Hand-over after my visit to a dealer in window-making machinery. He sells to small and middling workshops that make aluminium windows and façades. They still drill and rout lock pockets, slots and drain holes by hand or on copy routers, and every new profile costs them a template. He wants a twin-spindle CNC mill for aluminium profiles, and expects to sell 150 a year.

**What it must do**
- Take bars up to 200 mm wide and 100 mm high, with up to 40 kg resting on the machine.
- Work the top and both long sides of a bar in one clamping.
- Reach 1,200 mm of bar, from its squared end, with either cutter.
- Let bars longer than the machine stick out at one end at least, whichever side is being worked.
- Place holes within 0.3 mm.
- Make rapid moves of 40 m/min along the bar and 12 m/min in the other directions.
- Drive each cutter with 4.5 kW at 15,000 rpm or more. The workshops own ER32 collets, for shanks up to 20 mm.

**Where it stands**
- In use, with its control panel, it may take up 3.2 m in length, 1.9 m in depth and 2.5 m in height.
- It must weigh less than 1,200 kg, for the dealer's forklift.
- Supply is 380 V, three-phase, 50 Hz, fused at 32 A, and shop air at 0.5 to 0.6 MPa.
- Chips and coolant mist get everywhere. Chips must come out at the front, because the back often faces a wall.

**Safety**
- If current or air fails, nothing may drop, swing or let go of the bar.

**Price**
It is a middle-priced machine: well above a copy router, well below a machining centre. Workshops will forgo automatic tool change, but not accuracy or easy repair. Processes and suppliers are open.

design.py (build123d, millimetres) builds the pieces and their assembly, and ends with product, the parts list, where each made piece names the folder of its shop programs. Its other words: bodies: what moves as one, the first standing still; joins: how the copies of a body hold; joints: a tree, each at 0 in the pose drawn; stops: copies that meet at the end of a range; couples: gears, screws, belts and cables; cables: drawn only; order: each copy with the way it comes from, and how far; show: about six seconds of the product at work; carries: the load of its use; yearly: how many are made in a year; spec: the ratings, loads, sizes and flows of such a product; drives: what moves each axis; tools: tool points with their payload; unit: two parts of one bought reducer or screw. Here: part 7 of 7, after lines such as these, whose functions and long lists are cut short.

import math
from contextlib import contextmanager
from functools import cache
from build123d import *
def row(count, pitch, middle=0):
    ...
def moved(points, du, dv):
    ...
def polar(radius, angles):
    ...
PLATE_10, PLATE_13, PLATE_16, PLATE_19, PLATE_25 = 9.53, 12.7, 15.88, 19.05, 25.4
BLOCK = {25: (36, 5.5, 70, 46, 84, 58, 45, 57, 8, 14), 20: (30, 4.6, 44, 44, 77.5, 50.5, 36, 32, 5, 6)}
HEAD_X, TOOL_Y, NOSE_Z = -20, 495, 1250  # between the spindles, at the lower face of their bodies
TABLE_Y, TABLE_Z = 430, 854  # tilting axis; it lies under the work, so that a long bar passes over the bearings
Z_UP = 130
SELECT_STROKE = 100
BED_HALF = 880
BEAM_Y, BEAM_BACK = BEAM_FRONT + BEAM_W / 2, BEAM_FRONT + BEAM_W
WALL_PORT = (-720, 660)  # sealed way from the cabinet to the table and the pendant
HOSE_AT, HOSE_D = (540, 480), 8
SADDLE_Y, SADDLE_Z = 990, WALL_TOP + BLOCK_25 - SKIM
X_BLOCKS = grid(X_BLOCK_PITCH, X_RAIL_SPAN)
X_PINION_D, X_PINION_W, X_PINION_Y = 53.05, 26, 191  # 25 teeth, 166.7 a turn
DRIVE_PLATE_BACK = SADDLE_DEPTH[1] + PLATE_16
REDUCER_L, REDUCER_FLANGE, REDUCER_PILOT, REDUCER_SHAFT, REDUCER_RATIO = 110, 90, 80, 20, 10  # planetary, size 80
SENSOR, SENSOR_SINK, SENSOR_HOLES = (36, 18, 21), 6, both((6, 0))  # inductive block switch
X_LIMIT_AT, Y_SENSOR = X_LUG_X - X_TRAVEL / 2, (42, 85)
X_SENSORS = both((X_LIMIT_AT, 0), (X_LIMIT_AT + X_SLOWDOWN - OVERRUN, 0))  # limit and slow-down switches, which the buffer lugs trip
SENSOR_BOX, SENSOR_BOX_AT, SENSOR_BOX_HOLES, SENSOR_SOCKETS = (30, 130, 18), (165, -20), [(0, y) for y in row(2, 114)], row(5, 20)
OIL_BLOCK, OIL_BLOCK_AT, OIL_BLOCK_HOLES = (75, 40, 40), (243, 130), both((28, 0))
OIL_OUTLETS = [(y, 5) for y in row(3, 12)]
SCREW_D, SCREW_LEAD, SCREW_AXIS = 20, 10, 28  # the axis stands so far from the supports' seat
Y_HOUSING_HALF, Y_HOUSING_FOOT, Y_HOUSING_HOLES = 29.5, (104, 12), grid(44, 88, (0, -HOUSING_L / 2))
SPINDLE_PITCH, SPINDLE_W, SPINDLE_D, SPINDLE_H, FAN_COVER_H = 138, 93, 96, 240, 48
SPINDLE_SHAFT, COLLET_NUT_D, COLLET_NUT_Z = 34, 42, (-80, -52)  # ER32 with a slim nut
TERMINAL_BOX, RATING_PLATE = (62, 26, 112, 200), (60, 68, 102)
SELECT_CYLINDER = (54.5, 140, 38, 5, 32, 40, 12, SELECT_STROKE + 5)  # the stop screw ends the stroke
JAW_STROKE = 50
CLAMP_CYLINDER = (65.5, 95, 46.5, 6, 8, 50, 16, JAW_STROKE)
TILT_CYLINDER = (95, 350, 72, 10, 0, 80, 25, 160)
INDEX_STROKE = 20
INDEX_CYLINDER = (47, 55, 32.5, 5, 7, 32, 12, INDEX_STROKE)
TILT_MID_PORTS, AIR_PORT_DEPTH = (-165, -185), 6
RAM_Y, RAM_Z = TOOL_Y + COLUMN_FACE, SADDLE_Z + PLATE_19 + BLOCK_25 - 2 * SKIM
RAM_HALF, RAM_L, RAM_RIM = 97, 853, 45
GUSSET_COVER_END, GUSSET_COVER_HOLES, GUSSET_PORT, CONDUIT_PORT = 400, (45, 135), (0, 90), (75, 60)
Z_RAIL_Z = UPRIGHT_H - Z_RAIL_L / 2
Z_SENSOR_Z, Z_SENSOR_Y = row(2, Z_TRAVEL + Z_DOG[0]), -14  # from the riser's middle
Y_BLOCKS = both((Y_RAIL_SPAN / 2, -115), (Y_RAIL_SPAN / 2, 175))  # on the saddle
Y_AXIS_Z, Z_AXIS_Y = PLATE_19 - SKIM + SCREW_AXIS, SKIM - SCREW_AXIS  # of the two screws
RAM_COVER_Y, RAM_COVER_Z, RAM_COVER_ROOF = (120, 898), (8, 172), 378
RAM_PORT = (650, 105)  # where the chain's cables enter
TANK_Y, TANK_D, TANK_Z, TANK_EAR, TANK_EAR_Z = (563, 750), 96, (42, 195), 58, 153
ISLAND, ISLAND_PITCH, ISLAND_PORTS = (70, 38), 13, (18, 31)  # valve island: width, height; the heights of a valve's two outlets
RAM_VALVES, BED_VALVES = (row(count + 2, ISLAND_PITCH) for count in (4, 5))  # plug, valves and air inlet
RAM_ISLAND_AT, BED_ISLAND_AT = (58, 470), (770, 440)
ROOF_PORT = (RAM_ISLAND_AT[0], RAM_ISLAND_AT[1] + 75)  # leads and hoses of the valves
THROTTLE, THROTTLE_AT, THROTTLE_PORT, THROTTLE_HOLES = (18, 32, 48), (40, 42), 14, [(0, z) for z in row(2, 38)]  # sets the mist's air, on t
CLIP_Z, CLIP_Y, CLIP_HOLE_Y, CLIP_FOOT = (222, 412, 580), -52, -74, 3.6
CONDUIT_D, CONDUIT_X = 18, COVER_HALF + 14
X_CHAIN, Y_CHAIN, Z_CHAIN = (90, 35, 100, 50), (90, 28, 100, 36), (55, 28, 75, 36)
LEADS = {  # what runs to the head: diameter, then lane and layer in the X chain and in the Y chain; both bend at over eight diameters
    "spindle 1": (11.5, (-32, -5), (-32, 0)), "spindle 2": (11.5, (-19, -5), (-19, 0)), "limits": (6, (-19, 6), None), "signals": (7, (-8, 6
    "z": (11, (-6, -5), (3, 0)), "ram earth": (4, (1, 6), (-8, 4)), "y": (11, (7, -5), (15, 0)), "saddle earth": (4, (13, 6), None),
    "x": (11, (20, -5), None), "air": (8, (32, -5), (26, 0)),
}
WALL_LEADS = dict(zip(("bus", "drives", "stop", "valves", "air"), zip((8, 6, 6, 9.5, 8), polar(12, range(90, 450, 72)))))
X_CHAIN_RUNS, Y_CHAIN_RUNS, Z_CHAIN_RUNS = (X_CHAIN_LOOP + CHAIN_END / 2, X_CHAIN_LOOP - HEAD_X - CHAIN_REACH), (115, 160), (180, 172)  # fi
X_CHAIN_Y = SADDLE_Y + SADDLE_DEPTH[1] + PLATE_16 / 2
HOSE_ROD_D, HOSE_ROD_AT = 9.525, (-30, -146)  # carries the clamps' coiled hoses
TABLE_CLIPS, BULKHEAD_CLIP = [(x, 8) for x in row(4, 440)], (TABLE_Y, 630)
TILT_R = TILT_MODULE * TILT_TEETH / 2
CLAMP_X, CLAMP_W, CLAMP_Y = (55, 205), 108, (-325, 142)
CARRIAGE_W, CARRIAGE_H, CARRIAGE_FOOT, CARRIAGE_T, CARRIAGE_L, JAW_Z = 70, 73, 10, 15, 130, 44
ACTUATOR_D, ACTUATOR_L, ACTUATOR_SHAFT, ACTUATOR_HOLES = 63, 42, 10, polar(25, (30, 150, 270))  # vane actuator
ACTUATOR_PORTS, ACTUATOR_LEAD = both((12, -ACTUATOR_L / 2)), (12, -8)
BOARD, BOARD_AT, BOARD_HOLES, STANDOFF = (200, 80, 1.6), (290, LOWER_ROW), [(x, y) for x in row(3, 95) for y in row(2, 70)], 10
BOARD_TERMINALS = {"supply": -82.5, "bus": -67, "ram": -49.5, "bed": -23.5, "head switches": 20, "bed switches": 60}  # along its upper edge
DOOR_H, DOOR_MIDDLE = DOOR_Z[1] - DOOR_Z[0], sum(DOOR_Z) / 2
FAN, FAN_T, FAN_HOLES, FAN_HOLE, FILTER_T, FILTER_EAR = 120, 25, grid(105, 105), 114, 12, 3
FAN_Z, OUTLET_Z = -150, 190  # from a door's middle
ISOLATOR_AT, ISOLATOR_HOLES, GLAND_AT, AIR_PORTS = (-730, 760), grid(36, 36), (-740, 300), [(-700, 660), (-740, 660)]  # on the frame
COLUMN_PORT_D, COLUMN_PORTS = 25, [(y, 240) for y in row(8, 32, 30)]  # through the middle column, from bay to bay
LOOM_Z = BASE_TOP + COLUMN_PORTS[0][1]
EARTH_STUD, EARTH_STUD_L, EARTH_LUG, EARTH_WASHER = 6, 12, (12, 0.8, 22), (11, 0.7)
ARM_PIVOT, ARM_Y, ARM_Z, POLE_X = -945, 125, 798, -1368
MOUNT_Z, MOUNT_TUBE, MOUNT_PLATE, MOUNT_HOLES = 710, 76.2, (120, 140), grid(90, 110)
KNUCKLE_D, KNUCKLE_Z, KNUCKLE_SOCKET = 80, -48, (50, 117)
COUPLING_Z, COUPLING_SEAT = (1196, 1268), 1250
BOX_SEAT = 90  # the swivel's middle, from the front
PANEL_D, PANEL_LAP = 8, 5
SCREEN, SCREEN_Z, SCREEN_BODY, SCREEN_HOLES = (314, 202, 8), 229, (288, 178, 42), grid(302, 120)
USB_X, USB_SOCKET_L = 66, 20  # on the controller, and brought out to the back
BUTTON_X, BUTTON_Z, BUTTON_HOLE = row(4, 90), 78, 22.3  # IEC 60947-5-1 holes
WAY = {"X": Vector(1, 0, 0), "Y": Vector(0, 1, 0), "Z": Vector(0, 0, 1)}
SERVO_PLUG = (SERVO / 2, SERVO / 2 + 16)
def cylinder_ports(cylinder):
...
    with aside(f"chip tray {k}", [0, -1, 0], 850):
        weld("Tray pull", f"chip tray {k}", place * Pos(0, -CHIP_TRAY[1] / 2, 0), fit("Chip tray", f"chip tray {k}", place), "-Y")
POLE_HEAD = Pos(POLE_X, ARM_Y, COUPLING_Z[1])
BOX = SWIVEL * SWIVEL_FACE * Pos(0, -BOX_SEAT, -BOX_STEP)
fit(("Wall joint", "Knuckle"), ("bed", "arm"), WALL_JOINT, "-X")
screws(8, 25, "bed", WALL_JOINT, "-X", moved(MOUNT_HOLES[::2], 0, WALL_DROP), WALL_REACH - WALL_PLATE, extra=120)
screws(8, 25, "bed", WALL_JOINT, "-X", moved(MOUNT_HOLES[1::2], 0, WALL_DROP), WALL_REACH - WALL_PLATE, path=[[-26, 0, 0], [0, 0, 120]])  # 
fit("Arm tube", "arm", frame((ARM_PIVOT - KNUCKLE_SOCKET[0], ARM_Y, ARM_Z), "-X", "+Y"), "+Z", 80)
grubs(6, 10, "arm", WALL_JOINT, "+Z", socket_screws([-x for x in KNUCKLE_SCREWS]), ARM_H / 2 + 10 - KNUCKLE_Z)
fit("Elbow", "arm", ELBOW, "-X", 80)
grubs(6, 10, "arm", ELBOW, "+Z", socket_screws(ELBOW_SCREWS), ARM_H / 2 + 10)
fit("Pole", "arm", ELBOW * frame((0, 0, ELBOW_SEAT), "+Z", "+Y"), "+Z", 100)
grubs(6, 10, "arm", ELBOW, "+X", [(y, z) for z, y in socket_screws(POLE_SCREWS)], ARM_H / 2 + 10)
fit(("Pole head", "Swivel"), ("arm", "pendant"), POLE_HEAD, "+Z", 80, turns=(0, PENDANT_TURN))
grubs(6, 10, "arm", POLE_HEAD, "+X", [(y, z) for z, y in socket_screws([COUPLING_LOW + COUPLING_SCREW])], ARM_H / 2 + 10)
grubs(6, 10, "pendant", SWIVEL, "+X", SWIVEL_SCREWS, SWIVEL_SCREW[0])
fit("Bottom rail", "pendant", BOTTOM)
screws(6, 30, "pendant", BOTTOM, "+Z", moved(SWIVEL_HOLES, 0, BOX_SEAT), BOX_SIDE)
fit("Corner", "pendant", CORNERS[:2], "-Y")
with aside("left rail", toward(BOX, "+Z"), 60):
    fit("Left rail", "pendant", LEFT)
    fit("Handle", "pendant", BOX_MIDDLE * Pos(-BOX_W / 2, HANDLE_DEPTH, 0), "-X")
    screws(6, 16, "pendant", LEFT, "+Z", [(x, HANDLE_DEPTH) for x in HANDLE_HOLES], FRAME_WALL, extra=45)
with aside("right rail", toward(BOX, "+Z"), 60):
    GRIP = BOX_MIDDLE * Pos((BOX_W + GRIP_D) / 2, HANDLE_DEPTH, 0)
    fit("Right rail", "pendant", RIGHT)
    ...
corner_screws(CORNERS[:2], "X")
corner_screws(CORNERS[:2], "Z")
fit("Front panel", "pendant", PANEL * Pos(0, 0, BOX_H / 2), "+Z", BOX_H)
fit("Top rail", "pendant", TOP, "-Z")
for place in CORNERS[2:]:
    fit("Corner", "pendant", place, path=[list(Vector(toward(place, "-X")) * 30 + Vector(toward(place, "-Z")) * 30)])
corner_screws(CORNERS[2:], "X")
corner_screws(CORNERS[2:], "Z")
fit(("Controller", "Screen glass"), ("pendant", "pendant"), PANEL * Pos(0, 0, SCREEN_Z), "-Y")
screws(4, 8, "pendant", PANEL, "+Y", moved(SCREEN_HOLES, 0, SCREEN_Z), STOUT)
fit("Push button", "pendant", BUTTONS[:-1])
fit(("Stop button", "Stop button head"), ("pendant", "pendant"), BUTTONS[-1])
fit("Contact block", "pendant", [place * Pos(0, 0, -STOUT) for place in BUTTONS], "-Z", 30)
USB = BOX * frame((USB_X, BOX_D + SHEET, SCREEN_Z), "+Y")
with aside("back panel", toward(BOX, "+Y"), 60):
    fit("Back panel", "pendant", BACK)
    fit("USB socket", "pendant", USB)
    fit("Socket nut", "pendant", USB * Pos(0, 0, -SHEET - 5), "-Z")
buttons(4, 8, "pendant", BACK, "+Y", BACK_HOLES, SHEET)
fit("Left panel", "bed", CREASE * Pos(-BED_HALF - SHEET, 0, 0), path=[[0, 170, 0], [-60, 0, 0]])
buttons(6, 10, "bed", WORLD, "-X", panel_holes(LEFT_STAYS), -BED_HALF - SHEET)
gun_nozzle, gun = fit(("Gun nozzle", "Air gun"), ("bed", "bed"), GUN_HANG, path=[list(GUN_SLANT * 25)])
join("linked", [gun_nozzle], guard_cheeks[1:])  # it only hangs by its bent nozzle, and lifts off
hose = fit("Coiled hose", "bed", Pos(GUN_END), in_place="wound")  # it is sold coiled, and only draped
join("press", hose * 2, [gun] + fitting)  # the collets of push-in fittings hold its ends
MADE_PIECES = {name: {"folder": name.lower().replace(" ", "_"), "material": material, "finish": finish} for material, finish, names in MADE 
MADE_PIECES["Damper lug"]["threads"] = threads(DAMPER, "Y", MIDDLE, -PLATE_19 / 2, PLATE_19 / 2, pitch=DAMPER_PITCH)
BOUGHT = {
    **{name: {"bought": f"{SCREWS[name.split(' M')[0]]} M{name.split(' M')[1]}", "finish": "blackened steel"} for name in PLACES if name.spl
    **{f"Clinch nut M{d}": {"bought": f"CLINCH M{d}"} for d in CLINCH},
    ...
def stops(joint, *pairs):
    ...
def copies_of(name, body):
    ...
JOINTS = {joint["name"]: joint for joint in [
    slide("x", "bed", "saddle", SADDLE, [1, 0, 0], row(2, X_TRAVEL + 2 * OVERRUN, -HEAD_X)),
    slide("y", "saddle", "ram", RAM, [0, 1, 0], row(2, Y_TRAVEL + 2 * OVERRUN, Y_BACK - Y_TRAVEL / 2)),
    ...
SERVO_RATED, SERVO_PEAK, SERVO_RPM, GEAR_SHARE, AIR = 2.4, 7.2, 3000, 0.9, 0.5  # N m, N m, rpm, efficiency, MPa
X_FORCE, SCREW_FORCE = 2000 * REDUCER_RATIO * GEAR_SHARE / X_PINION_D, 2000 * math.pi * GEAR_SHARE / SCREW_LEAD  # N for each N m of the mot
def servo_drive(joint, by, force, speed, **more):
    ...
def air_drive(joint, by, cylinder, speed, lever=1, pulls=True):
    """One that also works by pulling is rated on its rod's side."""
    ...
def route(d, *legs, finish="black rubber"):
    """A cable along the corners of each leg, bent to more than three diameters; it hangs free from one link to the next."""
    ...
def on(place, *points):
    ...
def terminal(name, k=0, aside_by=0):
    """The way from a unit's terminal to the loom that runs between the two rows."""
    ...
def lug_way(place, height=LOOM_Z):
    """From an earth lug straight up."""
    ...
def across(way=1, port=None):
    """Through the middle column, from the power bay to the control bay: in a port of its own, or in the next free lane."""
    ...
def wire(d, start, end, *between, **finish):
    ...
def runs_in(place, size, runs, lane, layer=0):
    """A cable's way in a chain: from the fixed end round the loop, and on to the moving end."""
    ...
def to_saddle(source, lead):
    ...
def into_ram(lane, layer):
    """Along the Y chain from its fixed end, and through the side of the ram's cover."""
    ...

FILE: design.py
def to_ram(source, lead):
    bed, upper = to_saddle(source, lead)
    fixed, ram = into_ram(*LEADS[lead][2])
    rise = Vector(fixed[0].X, X_CHAIN_Y + 55, upper[1].Z)
    return bed, ("saddle", upper[0], upper[1] - WAY["X"] * 60, rise, (rise.X, rise.Y, fixed[0].Z), *fixed[1:]), ram


def to_slide(source, lane, layer=0):
    """From inside the ram, up behind the column and over the head."""
    fixed, moving = runs_in(Z_CHAIN_PLACE, Z_CHAIN, Z_CHAIN_RUNS, lane, layer)
    x, y = lane - 50, GUSSET_PORT[1] + layer
    rise = on(RAM, (x, y, RAM_PORT[1]), (x, y, 400))
    return (*source, *rise, fixed[0] - WAY["Z"] * 60, *fixed[1:]), ["slide", moving[0], moving[1] - WAY["Z"] * 60]


def spindle_cable(k, z_lane, *loop):
    """Between the chain and the gland it hangs in a loop that is 120 longer than the lowered spindle needs."""
    lead = f"spindle {k + 1}"
    *feed, ram = to_ram(terminal("Inverter", k, 30), lead)
    ram, carriage = to_slide(ram, z_lane)
    gland = SPINDLES[k] * Pos(0, -(SPINDLE_D + TERMINAL_BOX[1]) / 2, TERMINAL_BOX[3] + 16)
    ahead = carriage[-1] - Vector(0, 50, 56)
    return route(LEADS[lead][0], *feed, ram, (*carriage, ahead, ahead - WAY["Z"] * 50, *on(SLIDE, *loop)), (f"carrier {k + 1}", *on(gland, (0, 0, 75), (0, 0, 0))))


def sensor_lead(k, *points):
    """From a switch on the saddle to its socket on the sensor box."""
    y = SENSOR_SOCKETS[k]
    return route(4, ("saddle", *on(SADDLE, *points), *on(SENSOR_BOX_PLACE, (0, y, 70 - PLATE_19), (0, y, SENSOR_BOX[2] + 8))))


def island_port(island, block_number, port, out):
    """From a port of a valve island straight out."""
    x = (BED_VALVES if island is BED_ISLAND else RAM_VALVES)[block_number]
    return on(island, *[(x, y, ISLAND_PORTS[port]) for y in (ISLAND[0] / 2 - 3, out)])


def through_roof(block_number, port):
    """From a port of the ram's island down into the ram."""
    start, bend = island_port(RAM_ISLAND, block_number, port, ROOF_PORT[1] - RAM_ISLAND_AT[1] + 10 * port - 7)
    return ("ram", start, bend, (bend.X, bend.Y, RAM_Z + RAM_COVER_Z[1] - 30), (bend.X - 50, bend.Y, RAM_Z + RAM_PORT[1]))


def from_socket(k):
    """From a switch socket on top of the ram's island down into the ram."""
    x, y, down = RAM_VALVES[0], 8 + 10 * k, RAM_VALVES[0] - 5 + 5 * k
    return ("ram", *on(RAM_ISLAND, (x, y, ISLAND[1]), (x, y, 64 - 5 * k), (down, 84, 64 - 5 * k), (down, 84, -32)))


def into_port(place, cylinder, port, out):
    return on(place, *[(cylinder[0] / 2 + x, 0, cylinder_ports(cylinder)[port]) for x in (out, -AIR_PORT_DEPTH)])


def select_hose(k, port):
    ram, carriage = to_slide(through_roof(1 + k, port), 5 + 4.5 * k, 6 * port - 3)
    out = 28 - 10 * port
    return route(4, ram, (*carriage, *on(SELECT_CYLINDERS[k], (SELECT_CYLINDER[0] / 2 + out, 0, -SELECT_CYLINDER[1] - 10)), *into_port(SELECT_CYLINDERS[k], SELECT_CYLINDER, port, out)), finish=HOSE)


def pump_hose(k):
    """The last valve starts the mist pump, the one before it the oil pump."""
    start, bend = island_port(RAM_ISLAND, 4 - k, 1, TANK_Y[k] - RAM_ISLAND_AT[1])
    return route(4, ("ram", start, bend, *on(TANKS[k], (TANK_AXIS[0][0] - 12, 0, TANK_Z[1] + 17))), finish=HOSE)


def from_pump(k):
    """From a pump's outlet over the ram's cover, and down through its roof."""
    x, y, top = ROOF_PORT[0] + 28, ROOF_PORT[1] + 7 - 6 * k, TANK_Z[1] + 50 + 6 * k
    return ("ram", *on(TANKS[k], (TANK_AXIS[0][0], 0, TANK_Z[1] + 24), (TANK_AXIS[0][0], 0, top)), *on(RAM, (x, y, top), (x, y, RAM_PORT[1])))


def mist_line(source, k, **finish):
    """Over the head, and down between the left rib and the carriages to the mixing block."""
    ram, carriage = to_slide(source, 18.5, 6 * k - 3)
    return route(4, ram, (*carriage, *on(MIST_FITTINGS[k], (9, -80 + 8 * k, 430), (9, 0, 400), (9, 0, 75), (0, 0, 45), (0, 0, 6))), **finish)


def oil_feed():
    """Back through the Y chain, and round the saddle's rear edge to the distributor."""
    fixed, (_, *ram) = into_ram(34, 0)
    x, y = fixed[0].X - HEAD_X, DRIVE_PLATE_BACK + 30
    saddle = on(SADDLE, (x, y, fixed[0].Z - SADDLE_Z), (x, y, -20), (OIL_BLOCK_AT[0], y, -20), (OIL_BLOCK_AT[0], y, 100), (*OIL_BLOCK_AT, 100))
    return route(4, (*from_pump(1), *ram[::-1]), ("saddle", *fixed[:0:-1], *saddle, *on(OIL_BLOCK_PLACE, (0, 0, OIL_BLOCK[2] - 6))), finish="clear")


def tilt_hose(k):
    start, bend = island_port(BED_ISLAND, 1 + k // 2, k % 2, 112 + 10 * k)
    return route(6, ("bed", start, bend, (bend.X, bend.Y, 510), *into_port(TILT_CYLINDER_PLACE, TILT_CYLINDER, 3 - k, 45)), finish=HOSE)


def bed_socket(k):
    """From a switch socket on the bed's island toward the front."""
    x, y, up = BED_VALVES[0], 8 + 10 * k, 60 + 6 * k
    return on(BED_ISLAND, (x, y, ISLAND[1]), (x, y, up), (x, 175, up))


def index_line(k, source, end, **finish):
    """Through both bulkheads' windows, along the chute behind the table's sweep."""
    y, z = 675 + 6 * k, 520
    return route(4, ("bed", *source, (-740, source[-1].Y, source[-1].Z), (-680, y, z), (700, y, z), (end[0].X, 560, z), (end[0].X, end[0].Y, z), *end), **finish)


def to_table(k, source):
    """One of six lines from the bed's clip to the table's. They hang free between the two, 420 long; a quarter turn needs 330."""
    u, v = polar(5, [60 * k])[0]
    clip, first = (BED_WAY * Pos(u, v, 0)).position, (TABLE_WAY[0] * Pos(u, v, 0)).position
    x, low = -705 + u, 655 + v
    bed = ("bed", *source, (clip.X, source[-1].Y, source[-1].Z), (clip.X, 520, clip.Z), (clip.X, TABLE_Y - 20, clip.Z))
    loop = ("bed", (clip.X, TABLE_Y - 50, clip.Z), (clip.X, 300, clip.Z), (x, 300, low), (x, 380, low))
    return bed, loop, ["table", (x, first.Y, low + 25), (x, first.Y, first.Z), first]


def to_flag(k, source, x, z, **finish):
    *bed, table = to_table(k, source)
    port, clip = (ACTUATOR * Pos(x, AIR_PORT_DEPTH - ACTUATOR_D / 2, z)).position, table[-1]
    return route(4, *bed, (*table, clip + WAY["X"] * 30, (clip.X + 30, port.Y, clip.Z), (port.X, port.Y, clip.Z), port), **finish)


def to_clamp(k, line, start):
    """Two hoses and the switch's lead, coiled round the rod: each strand is 1350 long, for a clamp that goes 740 at most. A loop of 400 follows the carriage."""
    side, (u, v) = SIDES[k], polar(5, [120 * line])[0]
    clip, lane = (CLAMP_WAYS[k] * Pos(u, v, 0)).position, start[-1]
    ends = side * (COIL_END - 4.2 * line), CLAMP_X[k] + side * (75 - 4.2 * line)
    corners = polar(CLAMP_COIL_R, [-45 - 90 * n for n in range(4 * CLAMP_COIL_TURNS + 1)])
    coil = on(TABLE * Pos(0, *HOSE_ROD_AT), *[(ends[0] + (ends[1] - ends[0]) * n / (len(corners) - 1), y, z) for n, (y, z) in enumerate(corners)])
    turn = lane.X + 35 + 4.2 * line
    table = (*start, (turn, lane.Y, lane.Z), (turn, lane.Y, coil[0].Z), *coil)
    clamp = (f"clamp {k + 1}", (clip.X, clip.Y + 25, coil[-1].Z), (clip.X, clip.Y, coil[-1].Z), clip + WAY["Z"] * 15)
    if line < 2:
        end = into_port(CLAMP_CYLINDERS[k], CLAMP_CYLINDER, line, 45 + 6 * line)
    else:
        end = on(CARRIAGES[k], *[(x, -CLAMP_CYLINDER[1] - back, JAW_Z + CLAMP_CYLINDER[0] / 2 - 2) for x, back in ((side * 90, 16), (0, 16), (0, 0))])
    x, front = end[0].X, TABLE_Y - 285
    carriage = (f"jaw carriage {k + 1}", (x, TABLE_Y - 150, TABLE_Z), (x, front, TABLE_Z), (x, front, end[0].Z), *end)
    return table, clamp, carriage


def clamp_lines(line, source, **finish):
    """To the first clamp; a tee at the first clip leads on to the second."""
    *bed, table = to_table(line, source)
    along = ["table", table[-1], table[-1] + WAY["X"] * (TABLE_CLIPS[-1][0] - TABLE_CLIPS[0][0])]
    return route(4, *bed, *to_clamp(0, line, table), **finish), route(4, *to_clamp(1, line, along), **finish)


def to_door(k, lane, source, *end, **finish):
    """Over the hinges' side, in a loop that lets the door open."""
    side, y = SIDES[k], 1085 + 8 * lane
    bed = ("bed", *source, (side * 680, y, LOOM_Z), (side * 680, y, 285), (side * 620, y, 285), (side * 620, y, 320))
    return route(4, bed, (f"door {k + 1}", (side * 620, 1140, 420), (side * 620, 1140, 480), *end), **finish)


def door_earth(k, source):
    return to_door(k, 0, source, *lug_way(DOOR_EARTHS[k], 480)[::-1], finish=EARTH_WIRE)


def fan_lead(k, source):
    return to_door(k, 1, source, *on(DOORS[k], (0, -FAN_T / 2, 480 - DOOR_MIDDLE), (0, -FAN_T / 2, FAN_Z + FAN / 2)))


def through_wall(lead, *levels):
    """From the cabinet out through its place in the sealed entry."""
    (x, z), = moved([WALL_LEADS[lead][1]], *WALL_PORT)
    return [(x, y, z) for y in levels]


def oil_line(k, *points):
    y, z = OIL_OUTLETS[k]
    return route(4, ("saddle", *on(OIL_BLOCK_PLACE, (4 - OIL_BLOCK[0] / 2, y, z)), *on(SADDLE_TOP, *points)), finish="clear")


def pendant_cable(lead, lane, start, end):
    """Down the arm, and along the bulkhead under the table's sweep."""
    arm = [(POLE_X, ARM_Y + lane, COUPLING_SEAT - 40), (POLE_X, ARM_Y + lane, ARM_Z), (ARM_PIVOT, ARM_Y + lane, ARM_Z), (ARM_PIVOT, ARM_Y + lane, ARM_Z + KNUCKLE_Z)]
    front, (x, rear, z) = through_wall(lead, 745, 1060)
    bed = [(ARM_PIVOT, ARM_Y + lane, MOUNT_Z + 32), (ARM_PIVOT, ARM_Y + lane, MOUNT_Z), (x, ARM_Y + lane, MOUNT_Z), (x, 200, z - 150), (x, 690, z - 150), front, (x, rear, z), (x, rear, LOOM_Z)]
    box = [*on(BOX, *start, (0, BOX_SEAT + lane, 40)), *on(POLE_HEAD, (0, lane, 0), (0, lane, -25))]
    return route(WALL_LEADS[lead][0], ("pendant", *box), ("arm", *arm), ("bed", *bed, *end))


def to_air_unit(module, rise, end):
    """From the top of a module of the air service unit into the cabinet."""
    top = REGULATOR * Pos(sum(AIR_JOINTS[module:module + 2]) / 2, AIR_LINE[0], AIR_LINE[1] + rise)
    (x, y, _), (port, z) = top.position, AIR_PORTS[1]
    z += 4 * module - 10
    return route(4, ("bed", top.position, (x, y + 14, z), (port, y + 14, z), (port, 1145, z), (port + 60, 1145, z), (port + 60, 1145, LOOM_Z), *across(), *end[::-1]))


LOOM_Y = 1005
LANES = [(BEAM_Y + y + u, LOOM_Z + v) for y, _ in COLUMN_PORTS[:-3] for u, v in polar(5.5, (90, 210, 330))]
HOSE, EARTH_WIRE = "#2f6fb5 plastic", "#9ab82e plastic"
COIL_END, CLAMP_COIL_R, CLAMP_COIL_TURNS = 680, 28, 10
BOARD_EDGE = {name: on(BOARD_PLACE, (x, BOARD[1] / 2 - 2, 5), (x, LOOM_Z - BOARD_AT[1], 5)) for name, x in BOARD_TERMINALS.items()}
AIR_OUTLET = (REGULATOR * Pos(AIR_JOINTS[-1], *AIR_LINE)).position
AIR_IN = [AIR_OUTLET, AIR_OUTLET + WAY["X"] * 27, (AIR_PORTS[0][0], AIR_OUTLET.Y, AIR_PORTS[0][1]), (AIR_PORTS[0][0], 1100, AIR_PORTS[0][1])]
AIR_OUT = [AIR_IN[-1], *through_wall("air", 950, 635)]
SHOP_AIR = on(REGULATOR, *[(AIR_JOINTS[0] - out, *AIR_LINE) for out in (0, 50)])
*Y_FEED, Y_FEED_END = to_ram([*terminal("Servo drive", 1, 18), *across(-1, -2)], "y")
*Z_FEED, Z_FEED_END = to_ram([*terminal("Servo drive", 2, 18), *across(-1, -3)], "z")
*SIGNALS, SIGNALS_END = to_ram([*BOARD_EDGE["ram"], *across(-1)], "signals")
*AIR_FEED, AIR_FEED_END = to_ram(AIR_IN, "air")
X_FEED, X_FEED_END = to_saddle([*terminal("Servo drive", 0, 18), *across(-1, -1)], "x")
LIMITS, LIMITS_END = to_saddle([*terminal("Servo drive", 0, 11), *across(-1)], "limits")
SADDLE_BOND, SADDLE_BOND_END = to_saddle(terminal("Terminal block", 0, -20), "saddle earth")
*RAM_BOND, RAM_BOND_END = to_ram(terminal("Terminal block", 0, -8), "ram earth")
THROTTLE_WAYS = [on(THROTTLE_PLACE, (10, y, 0), (-40, y, 0), (-40, y, RAM_PORT[1] - THROTTLE_AT[1])) for y in row(2, 6)]
REED_FEED, REED_FEED_END = to_slide(from_socket(2), 14)
REEDS = [on(place, *[(0, way * (SELECT_CYLINDER[0] / 2 - 2), -SELECT_CYLINDER[1] - up) for up in (20, 0)]) for place, way in zip(SELECT_CYLINDERS, SIDES)]
BED_PLUG, BED_INLET = island_port(BED_ISLAND, 0, 0, 90), island_port(BED_ISLAND, 6, 0, 135)
VALVE_WAY = through_wall("valves", 1060, BED_PLUG[1].Y)
TILT_REED = on(TILT_CYLINDER_PLACE, *[(x, 2 - TILT_CYLINDER[0] / 2, -TILT_CYLINDER[1] - back) for x, back in ((120, 14), (0, 14), (0, 0))])
INDEX_REED = on(INDEX_CYLINDER_PLACE, *[(0, INDEX_CYLINDER[0] / 2 - 2, -INDEX_CYLINDER[1] - back) for back in (15, 0)])

# Supply rails
#   380 V, three phases, neutral and earth, 32 A: gland, isolator, breaker D32, two contactors in series, mains filter, terminals; 2 x 13 + 4.5 = 30.5 A a phase with all at rated load
#   earth: from the terminals' bar to the bed, saddle, ram, both backplates, the door frame and both doors, and by a core of its cable to each motor; the pendant has only 24 V
#   220 V, from the terminals by the three-pole breaker C10: one servo drive on each phase, 4.5 A, and 13.5 A at peak
#   24 V, 6.5 A: power supply, fed by breaker C4 ahead of the contactors; controller 0.9 A, fans 0.4 A, contactors, relays, board and switches 0.8 A
#   24 V of the valves, 0.6 A: only through an instant contact of the safety relay; it feeds the dump valve and every output of the board
#   24 V of the Z brake, 0.5 A: through a delayed contact of the safety relay and the brake relay
#   air, 0.5 MPa: lockable shut-off valve, filter regulator, dump valve, pressure switch; then the two valve islands and the air gun
# Consumers
#   spindles 1 and 2 with their thermistors: inverters 1 and 2 (13 A), screened cables 4 x 1.5 + 2 x 0.5, rated for bends of six diameters, through all three chains; a DC link shares the braking resistor
#   X, Y and Z servos with their encoders: servo drives 1, 2 and 3, hybrid cables 4 x 1 + 3 pairs; that of Z ends in the conduit
#   Z brake: the brake output of servo drive 3 works the brake relay, so that it closes whenever that drive has no torque; a pair of the Z servo's cable
#   valves of the ram (spindle 1, spindle 2, oil pump, mist pump with its air): four outputs of the board, by a multicore cable
#   valves of the bed (two 5/3 for the tilt, index bolt, end stop, a bistable one for the clamps): eight outputs of the board, by a multicore cable
#   Z limits and the reed switches of all cylinders and of the end stop: sockets on the islands, and cores of those cables to the board's inputs
#   pressure switch: an input of the board; no spindle starts without pressure, with a jaw at the end of its stroke, or with the index bolt out
#   X limit and slow-down switches: sensor box on the saddle, and one cable straight to the inputs of servo drive 1; the Y switch's core goes on to the board
#   controller: 24 V and RS-485 by one cable to the board, and EtherCAT to the servo drives and inverters; the three push buttons go to its inputs
#   stop button: two channels to the safety relay. At once it cuts the valves' supply, dumps the air and makes all five drives brake; 3 s later it takes
#     their torque off, closes the Z brake and drops both contactors, whose mirror contacts lie in its feedback loop
#   without current or air nothing starts to move: the dump valve vents the supply, the check valves hold table, jaws and spindles, and the index bolt stays as it is
#   cabinet fans: power supply
# Hoses that start together or on another hose branch at push-in tees, which are left out, as are the fittings in the ports
CABLES = [
    # mains, and the wiring of the cabinet
    route(14, ("bed", (GLAND_AT[0], 1420, 7), (GLAND_AT[0], 1290, 7), (GLAND_AT[0], 1290, GLAND_AT[1]), (GLAND_AT[0], 1110, GLAND_AT[1]), (GLAND_AT[0], 1110, ISOLATOR_AT[1] - 28))),
    wire(10, [(ISOLATOR_AT[0], 1125, ISOLATOR_AT[1] + 28), (ISOLATOR_AT[0], 1125, 830), (-655, 1125, 830), (-655, 1125, LOOM_Z)], terminal("Breaker", 0, -15)),
    wire(10, terminal("Breaker", 0, 5)[:2], terminal("Contactor", 0, 15)[:2]),
    wire(10, terminal("Contactor", 0, -15)[:2], terminal("Contactor", 1, -15)[:2]),
    wire(10, terminal("Contactor", 1, 15), terminal("Mains filter", 0, -25)),
    wire(10, terminal("Mains filter", 0, 25), terminal("Terminal block", 0, 30)),
    *[wire(9, terminal("Terminal block", 0, 14 * k - 65), terminal("Inverter", k, -30)) for k in (0, 1)],
    wire(9, terminal("Terminal block", 0, -35), terminal("Servo breaker", 0, -12)),
    wire(9, terminal("Servo breaker", 0, 12), terminal("Servo drive", 0, -18), *across()),
    *[wire(9, terminal("Servo drive", k, -10), terminal("Servo drive", k + 1, -18)) for k in (0, 1)],
    wire(7, terminal("Inverter", 0), terminal("Inverter", 1, -15)),
    wire(7, terminal("Inverter", 1), terminal("Braking resistor")),
    wire(6, terminal("Breaker", 0, 17)[:2], terminal("Supply breaker", 0, -7)[:2]),
    wire(6, terminal("Supply breaker", 0, 7), terminal("Power supply", 0, -30), *across()),
    wire(5, terminal("Power supply", 0, 30), terminal("Safety relay", 0, -15)),
    wire(5, terminal("Power supply", 0, -10), BOARD_EDGE["supply"]),
    wire(6, BOARD_EDGE["ram"], BOARD_EDGE["head switches"]),
    wire(6, BOARD_EDGE["bed"], BOARD_EDGE["bed switches"]),
    wire(4, terminal("Servo drive", 0, 8), BOARD_EDGE["head switches"]),
    fan_lead(0, [*terminal("Power supply"), *across(-1)]),
    fan_lead(1, terminal("Power supply", 0, 10)),
    # stop circuit: contactors, valves, drives and brake
    wire(6, terminal("Contactor", 1), terminal("Safety relay", 0, 4), *across()),
    wire(5, terminal("Contactor", 0)[:2], terminal("Contactor", 1, 7)[:2]),
    wire(4, terminal("Safety relay", 0, -10), BOARD_EDGE["supply"]),
    to_air_unit(2, 60, terminal("Safety relay", 0, -6)),
    to_air_unit(3, 55, BOARD_EDGE["bed switches"]),
    wire(5, terminal("Safety relay", 0, 9), terminal("Servo drive", 2, -6)),
    *[wire(5, terminal("Servo drive", k, 1), terminal("Servo drive", k + 1, -6)) for k in (0, 1)],
    wire(5, terminal("Safety relay", 0, 13), terminal("Inverter", 1, -45), *across(-1)),
    wire(5, terminal("Inverter", 1, -52), terminal("Inverter", 0, -45)),
    wire(4, terminal("Safety relay", 0, 1)[:2], terminal("Brake relay", 0, -2)[:2]),
    wire(5, terminal("Brake relay", 0, 1), terminal("Servo drive", 2, 11)),
    # EtherCAT, from drive to drive
    *[wire(6, terminal("Servo drive", k, 5), terminal("Servo drive", k + 1, -2)) for k in (0, 1)],
    wire(6, terminal("Servo drive", 2, 5), terminal("Inverter", 1, 52), *across(-1)),
    wire(6, terminal("Inverter", 1, 45), terminal("Inverter", 0, 52)),
    # earth
    *[wire(4, terminal("Terminal block", 0, 44 + 8 * k), lug_way(place), finish=EARTH_WIRE) for k, place in enumerate((BED_EARTH, PLATE_EARTHS[0]))],
    wire(4, terminal("Terminal block", 0, 60), lug_way(PLATE_EARTHS[1]), *across(), finish=EARTH_WIRE),
    route(4, SADDLE_BOND, ("saddle", *SADDLE_BOND_END, *on(SADDLE, (-130, 246, -200)), *on(SADDLE_EARTH, (0, 70, 5), (0, EARTH_LUG[2], 3.5))), finish=EARTH_WIRE),
    route(4, *RAM_BOND, (*RAM_BOND_END, *on(RAM_EARTH, (0, 55, 3.5), (0, EARTH_LUG[2], 3.5))), finish=EARTH_WIRE),
    wire(4, terminal("Terminal block", 0, 68), lug_way(FRAME_EARTH), finish=EARTH_WIRE),
    door_earth(0, terminal("Terminal block", 0, 10)),
    door_earth(1, lug_way(PLATE_EARTHS[1])),
    # spindles and servos
    spindle_cable(0, -15.5, (0, -23, 450), (0, -65, 365), (-69, -61, 340)),
    spindle_cable(1, -3.5, (95, -10, 465), (105, -70, 390)),
    route(LEADS["x"][0], X_FEED, ("saddle", X_FEED_END[0], X_FEED_END[1] - WAY["X"] * 120, *on(X_SERVO, (-90, -83, -45), (110, -83, -45), (110, 0, -45), (SERVO_PLUG[1], 0, -45)))),
    route(LEADS["y"][0], *Y_FEED, (*Y_FEED_END, *on(RAM, (0, 725, 150), (0, 797, 150), (0, 797, Y_AXIS_Z + SERVO_PLUG[1])))),
    route(LEADS["z"][0], *Z_FEED, (*Z_FEED_END, *on(RAM, (-44, CONDUIT_PORT[0], CONDUIT_PORT[1]), (RAM_HALF, *CONDUIT_PORT)))),
    route(CONDUIT_D, ("ram", *on(RAM, (RAM_HALF - 5, *CONDUIT_PORT), (CONDUIT_X + 12, *CONDUIT_PORT), (CONDUIT_X, CLIP_Y, 110), (CONDUIT_X, CLIP_Y, 689), (70, 22, 689), (13, 22, 689)))),
    # signals and air to the head, and the switches
    route(LEADS["signals"][0], *SIGNALS, (*SIGNALS_END, *through_roof(0, 0)[:0:-1])),
    route(LEADS["air"][0], *AIR_FEED, (*AIR_FEED_END, *through_roof(5, 0)[:0:-1]), finish=HOSE),
    route(LEADS["limits"][0], LIMITS, ("saddle", *LIMITS_END, *on(SADDLE, (-121, 260, -200), (-121, 260, -30), (SENSOR_BOX_AT[0], 260, -30), (SENSOR_BOX_AT[0], 260, PLATE_19 + 13)),
                                       *on(SENSOR_BOX_PLACE, (0, SENSOR_BOX[1] / 2, 13)))),
    *[sensor_lead(k, (x, -SENSOR[1] / 2, -8), (x, y, -8), (300, y, -8), (300, y, 70)) for k, ((x, _), y) in enumerate(zip(sorted(X_SENSORS), row(4, 6, -34)))],
    sensor_lead(4, (Y_SENSOR[0], Y_SENSOR[1] - SENSOR[0] / 2, 24), (Y_SENSOR[0], 20, 24), (130, 20, 24), (130, 20, 70)),
    *[route(4, (*from_socket(k), *on(RAM, (x - 25, GUSSET_PORT[1], 140), (x - 25, GUSSET_PORT[1], 350), (x, GUSSET_PORT[1], turn), (x, Z_SENSOR_Y, turn),
                                     (x, Z_SENSOR_Y, Z_RAIL_Z + z - math.copysign(SENSOR[0] / 2, z))))) for k, (x, z, turn) in enumerate(zip((80, 88), Z_SENSOR_Z, (420, 460)))],
    route(4, REED_FEED, (*REED_FEED_END, REED_FEED_END[-1] - WAY["Z"] * 10, REEDS[0][0], REEDS[0][1])),
    route(4, ("slide", *REEDS[0][::-1], *REEDS[1])),
    # selection cylinders, mist and slide oil; tees lead the oil on to the other blocks of X and Y, and those of Z are greased by hand
    *[select_hose(k, port) for k in (0, 1) for port in (0, 1)],
    *[pump_hose(k) for k in (0, 1)],
    mist_line(from_pump(0), 0, finish="clear"),
    route(4, (*through_roof(4, 1), *THROTTLE_WAYS[0][::-1]), finish=HOSE),
    mist_line(("ram", *THROTTLE_WAYS[1]), 1, finish=HOSE),
    oil_feed(),
    oil_line(0, (140, 118, 5), (140, 45, 5), (Y_HOUSING_HALF, 45, 5)),
    oil_line(1, (125, 130, 5), (125, 112, 5), (Y_BLOCKS[-1][0], 112, 5), (Y_BLOCKS[-1][0], Y_BLOCKS[-1][1] - BLOCK[25][4] / 2, 5)),
    oil_line(2, (185, 142, 5), (185, 240, 5), (185, 240, -25), (185, X_BLOCKS[-1][1], -25), (X_BLOCKS[-1][0] + BLOCK[25][4] / 2, X_BLOCKS[-1][1], -25)),
    # pendant
    pendant_cable("bus", -8, [(0, PANEL_D + SCREEN_BODY[2], 180), (0, BOX_SEAT - 8, 180)], [*across(), *BOARD_EDGE["bus"][::-1]]),
    pendant_cable("drives", 0, [(0, PANEL_D + SCREEN_BODY[2], 200), (0, BOX_SEAT, 200)], [*across(), *terminal("Servo drive", 0, -2)[::-1]]),
    pendant_cable("stop", 7, [(BUTTON_X[-1], 59, BUTTON_Z), (BUTTON_X[-1], BOX_SEAT + 7, BUTTON_Z), (0, BOX_SEAT + 7, BUTTON_Z)], [*across(), *terminal("Safety relay", 0, -3)[::-1]]),
    *[route(4, ("pendant", *on(BOX, (x, 59, BUTTON_Z), (x, 78, BUTTON_Z), (x, 78, 170), (x, PANEL_D + SCREEN_BODY[2], 170)))) for x in BUTTON_X[:-1]],
    route(5, ("pendant", *on(BOX, (USB_X, PANEL_D + SCREEN_BODY[2] - 12, SCREEN_Z)), *on(USB, (0, 0, -USB_SOCKET_L)))),
    # shop air, valves of the bed, air gun, tilt, index bolt, end stop and clamps
    route(10, ("bed", *SHOP_AIR, (SHOP_AIR[1].X, SHOP_AIR[1].Y, 5), (SHOP_AIR[1].X, 1420, 5)), finish=HOSE),
    route(WALL_LEADS["valves"][0], ("bed", *BOARD_EDGE["bed"], *across(-1), (*VALVE_WAY[0][:2], LOOM_Z), *VALVE_WAY, (*VALVE_WAY[1][:2], 550), (BED_PLUG[1].X, BED_PLUG[1].Y, 550), *BED_PLUG[::-1])),
    route(4, ("bed", *on(BED_ISLAND, (BED_VALVES[0], 2, ISLAND[1]), (BED_VALVES[0], 2, 85)), *TILT_REED)),
    route(8, ("bed", *AIR_OUT, (*AIR_OUT[-1][:2], BED_INLET[1].Z), *BED_INLET[::-1]), finish=HOSE),
    route(8, ("bed", (*AIR_OUT[-1][:2], 560), (-650, 700, 540), (700, 700, 540), (760, *HOSE_AT), (BED_HALF - 12, *HOSE_AT)), finish=HOSE),
    *[tilt_hose(k) for k in range(4)],
    *[index_line(port, island_port(BED_ISLAND, 3, port, 155 + 6 * port), into_port(INDEX_CYLINDER_PLACE, INDEX_CYLINDER, port, 40), finish=HOSE) for port in (0, 1)],
    index_line(2, bed_socket(0), INDEX_REED),
    *[to_flag(3 + port, island_port(BED_ISLAND, 4, port, 168 + 6 * port), x, z, finish=HOSE) for port, (x, z) in enumerate(ACTUATOR_PORTS)],
    *[cable for port in (0, 1) for cable in clamp_lines(port, island_port(BED_ISLAND, 5, port, 168 + 6 * port), finish=HOSE)],
    *clamp_lines(2, bed_socket(1)),
    to_flag(5, bed_socket(2), *ACTUATOR_LEAD),
]

product = {
    "name": "Twin-spindle CNC mill for aluminium profiles",
    "yearly": 150,
    "pieces": {**MADE_PIECES, **BOUGHT},

    "bodies": BODIES,
    "joins": JOINS,
    "joints": list(JOINTS.values()),
    "stops": [
        *stops("x", ("Striker-1", "Buffer-1"), ("Striker-1", "Buffer-2")),
        *stops("y", ("Ball nut-1", "Stop ring-1"), ("Ball nut-1", "Stop ring-2")),
        *stops("z", ("Ball nut-2", "Stop ring-4"), ("Ball nut-2", "Stop ring-3")),
        *stops("tilt rack", ("Rack carrier-1", "Damper-1"), ("Rack carrier-1", "Damper-2")),
        *stops("index", *[("Index rod-1", "Index cylinder-1")] * 2),
        *stops("flag", ("Dowel 8x32-1", "Flag buffer-1"), ("Dowel 8x32-1", "Flag buffer-2")),
        *stops("arm", *[("Knuckle-1", "Wall joint-1")] * 2),
        *stops("pendant", *[("Swivel-1", "Pole head-1")] * 2),
        *stops("clamp 1", ("Clamp base-1", "Stop flag-1"), ("Clamp base-1", "Clamp base-2")),
        *stops("clamp 2", ("Clamp base-2", "Clamp base-1"), (*copies_of("Rail block", "clamp 2"), "Rail stop-1")),
        *[stop for k in (1, 2) for stop in (
            *stops(f"select {k}", (f"Select rod-{k}", f"Select cylinder-{k}"), (f"Stop dog-{k}", f"Set screw M10x40-{k}")),
            *stops(f"chip tray {k}", (f"Tray pull-{k}", f"Runner-{2 * k}")),
            *stops(f"door {k}", *[(f"Door leaf-{2 * k}", f"Frame leaf-{2 * k}")] * 2),
            *stops(f"latch {k}", *[(f"Lock plug-{k}", f"Door lock-{k}")] * 2),
            *stops(f"jaw carriage {k}", *[(f"Jaw carriage-{k}", f"Clamp base-{k}")] * 2),
            *stops(f"jaw {k}", *[(f"Clamp rod-{k}", f"Clamp cylinder-{k}")] * 2),
        )],
    ],
    "couples": [
        {"follows": "x pinion", "drive": "x", "ratio": 360 / (math.pi * X_PINION_D), "between": ["X pinion-1", "X rack-1"], "unit": True},
        {"follows": "x rotor", "drive": "x pinion", "ratio": REDUCER_RATIO, "between": ["Reducer input-1", "Reducer output-1"], "unit": True},
        {"follows": "y screw", "drive": "y", "ratio": 360 / SCREW_LEAD, "between": ["Ball screw-1", "Ball nut-1"], "unit": True},
        {"follows": "z screw", "drive": "z", "ratio": -360 / SCREW_LEAD, "between": ["Ball screw-2", "Ball nut-2"], "unit": True},
        {"follows": "tilt rack", "drive": "tilt", "ratio": math.radians(TILT_R), "between": ["Tilt rack-1", "Tilt pinion-1"]},
    ],
    "drives": [
        servo_drive("x", ["Servo-1", "Servo shaft-1"], X_FORCE, SERVO_RPM / 60 / REDUCER_RATIO * math.pi * X_PINION_D),
        servo_drive("y", ["Servo-2", "Servo shaft-2"], SCREW_FORCE, 250),
        servo_drive("z", ["Brake servo-1", "Brake servo shaft-1"], SCREW_FORCE, 250, brake=True),
        air_drive("tilt", ["Tilt cylinder-1", "Tilt rod-1"], TILT_CYLINDER, 40, TILT_R / 1000),
        air_drive("index", ["Index cylinder-1", "Index rod-1"], INDEX_CYLINDER, 100),
        {"joint": "flag", "by": ["Vane actuator-1", "Vane shaft-1"], "rated": 3.7, "peak": 3.7, "speed": 180},
        *[drive for k in (1, 2) for drive in (
            air_drive(f"select {k}", [f"Select cylinder-{k}", f"Select rod-{k}"], SELECT_CYLINDER, 100),
            air_drive(f"jaw {k}", [f"Clamp cylinder-{k}", f"Clamp rod-{k}"], CLAMP_CYLINDER, 100, pulls=False),
            {"joint": f"spindle {k}", "by": [f"Spindle-{k}", f"Spindle shaft-{k}"], "rated": 2.4, "peak": 3.6, "speed": 6 * 18000},
        )],
    ],
    "tools": [{"on": f"Collet nut-{k}", "at": list((place * Pos(0, 0, COLLET_NUT_Z[0])).position), "payload_kg": 0.5} for k, place in enumerate(SPINDLES, 1)],
    "carries": [{"on": [f"Work rest-{k}" for k in range(1, 5)], "newtons": 400}],
    "cables": CABLES,
    "order": ORDER,
    "show": [
        {"move": {"jaw 1": JAW_STROKE, "jaw 2": JAW_STROKE, "flag": 90}, "seconds": 0.6},
        {"move": {"x": -330, "y": -60, "select 1": SELECT_STROKE, "spindle 1": 1080}, "seconds": 1.1},
        {"move": {"z": -90, "spindle 1": 2160}, "seconds": 0.5},
        {"move": {"x": -180, "y": 0, "spindle 1": 3600}, "seconds": 0.6},
        {"move": {"z": Z_UP, "select 1": 0, "index": INDEX_STROKE}, "seconds": 1},
        {"move": {"tilt": -90, "x": 560}, "seconds": 2.3},
        {"move": {"index": 0, "y": 60}, "seconds": 0.3},
        {"move": {"z": -120, "select 2": SELECT_STROKE, "spindle 2": 1800}, "seconds": 1},
    ],
    "spec": {"grams": 850000, "volts": 380, "watts": 9000,
             "flows": [{"of": "air", "bar": 6, "bore": 6, **{end: list((REGULATOR * Pos(x, *AIR_LINE)).position) for end, x in (("in", AIR_JOINTS[0] + 3), ("out", AIR_JOINTS[-1] - 3))}}]},
}
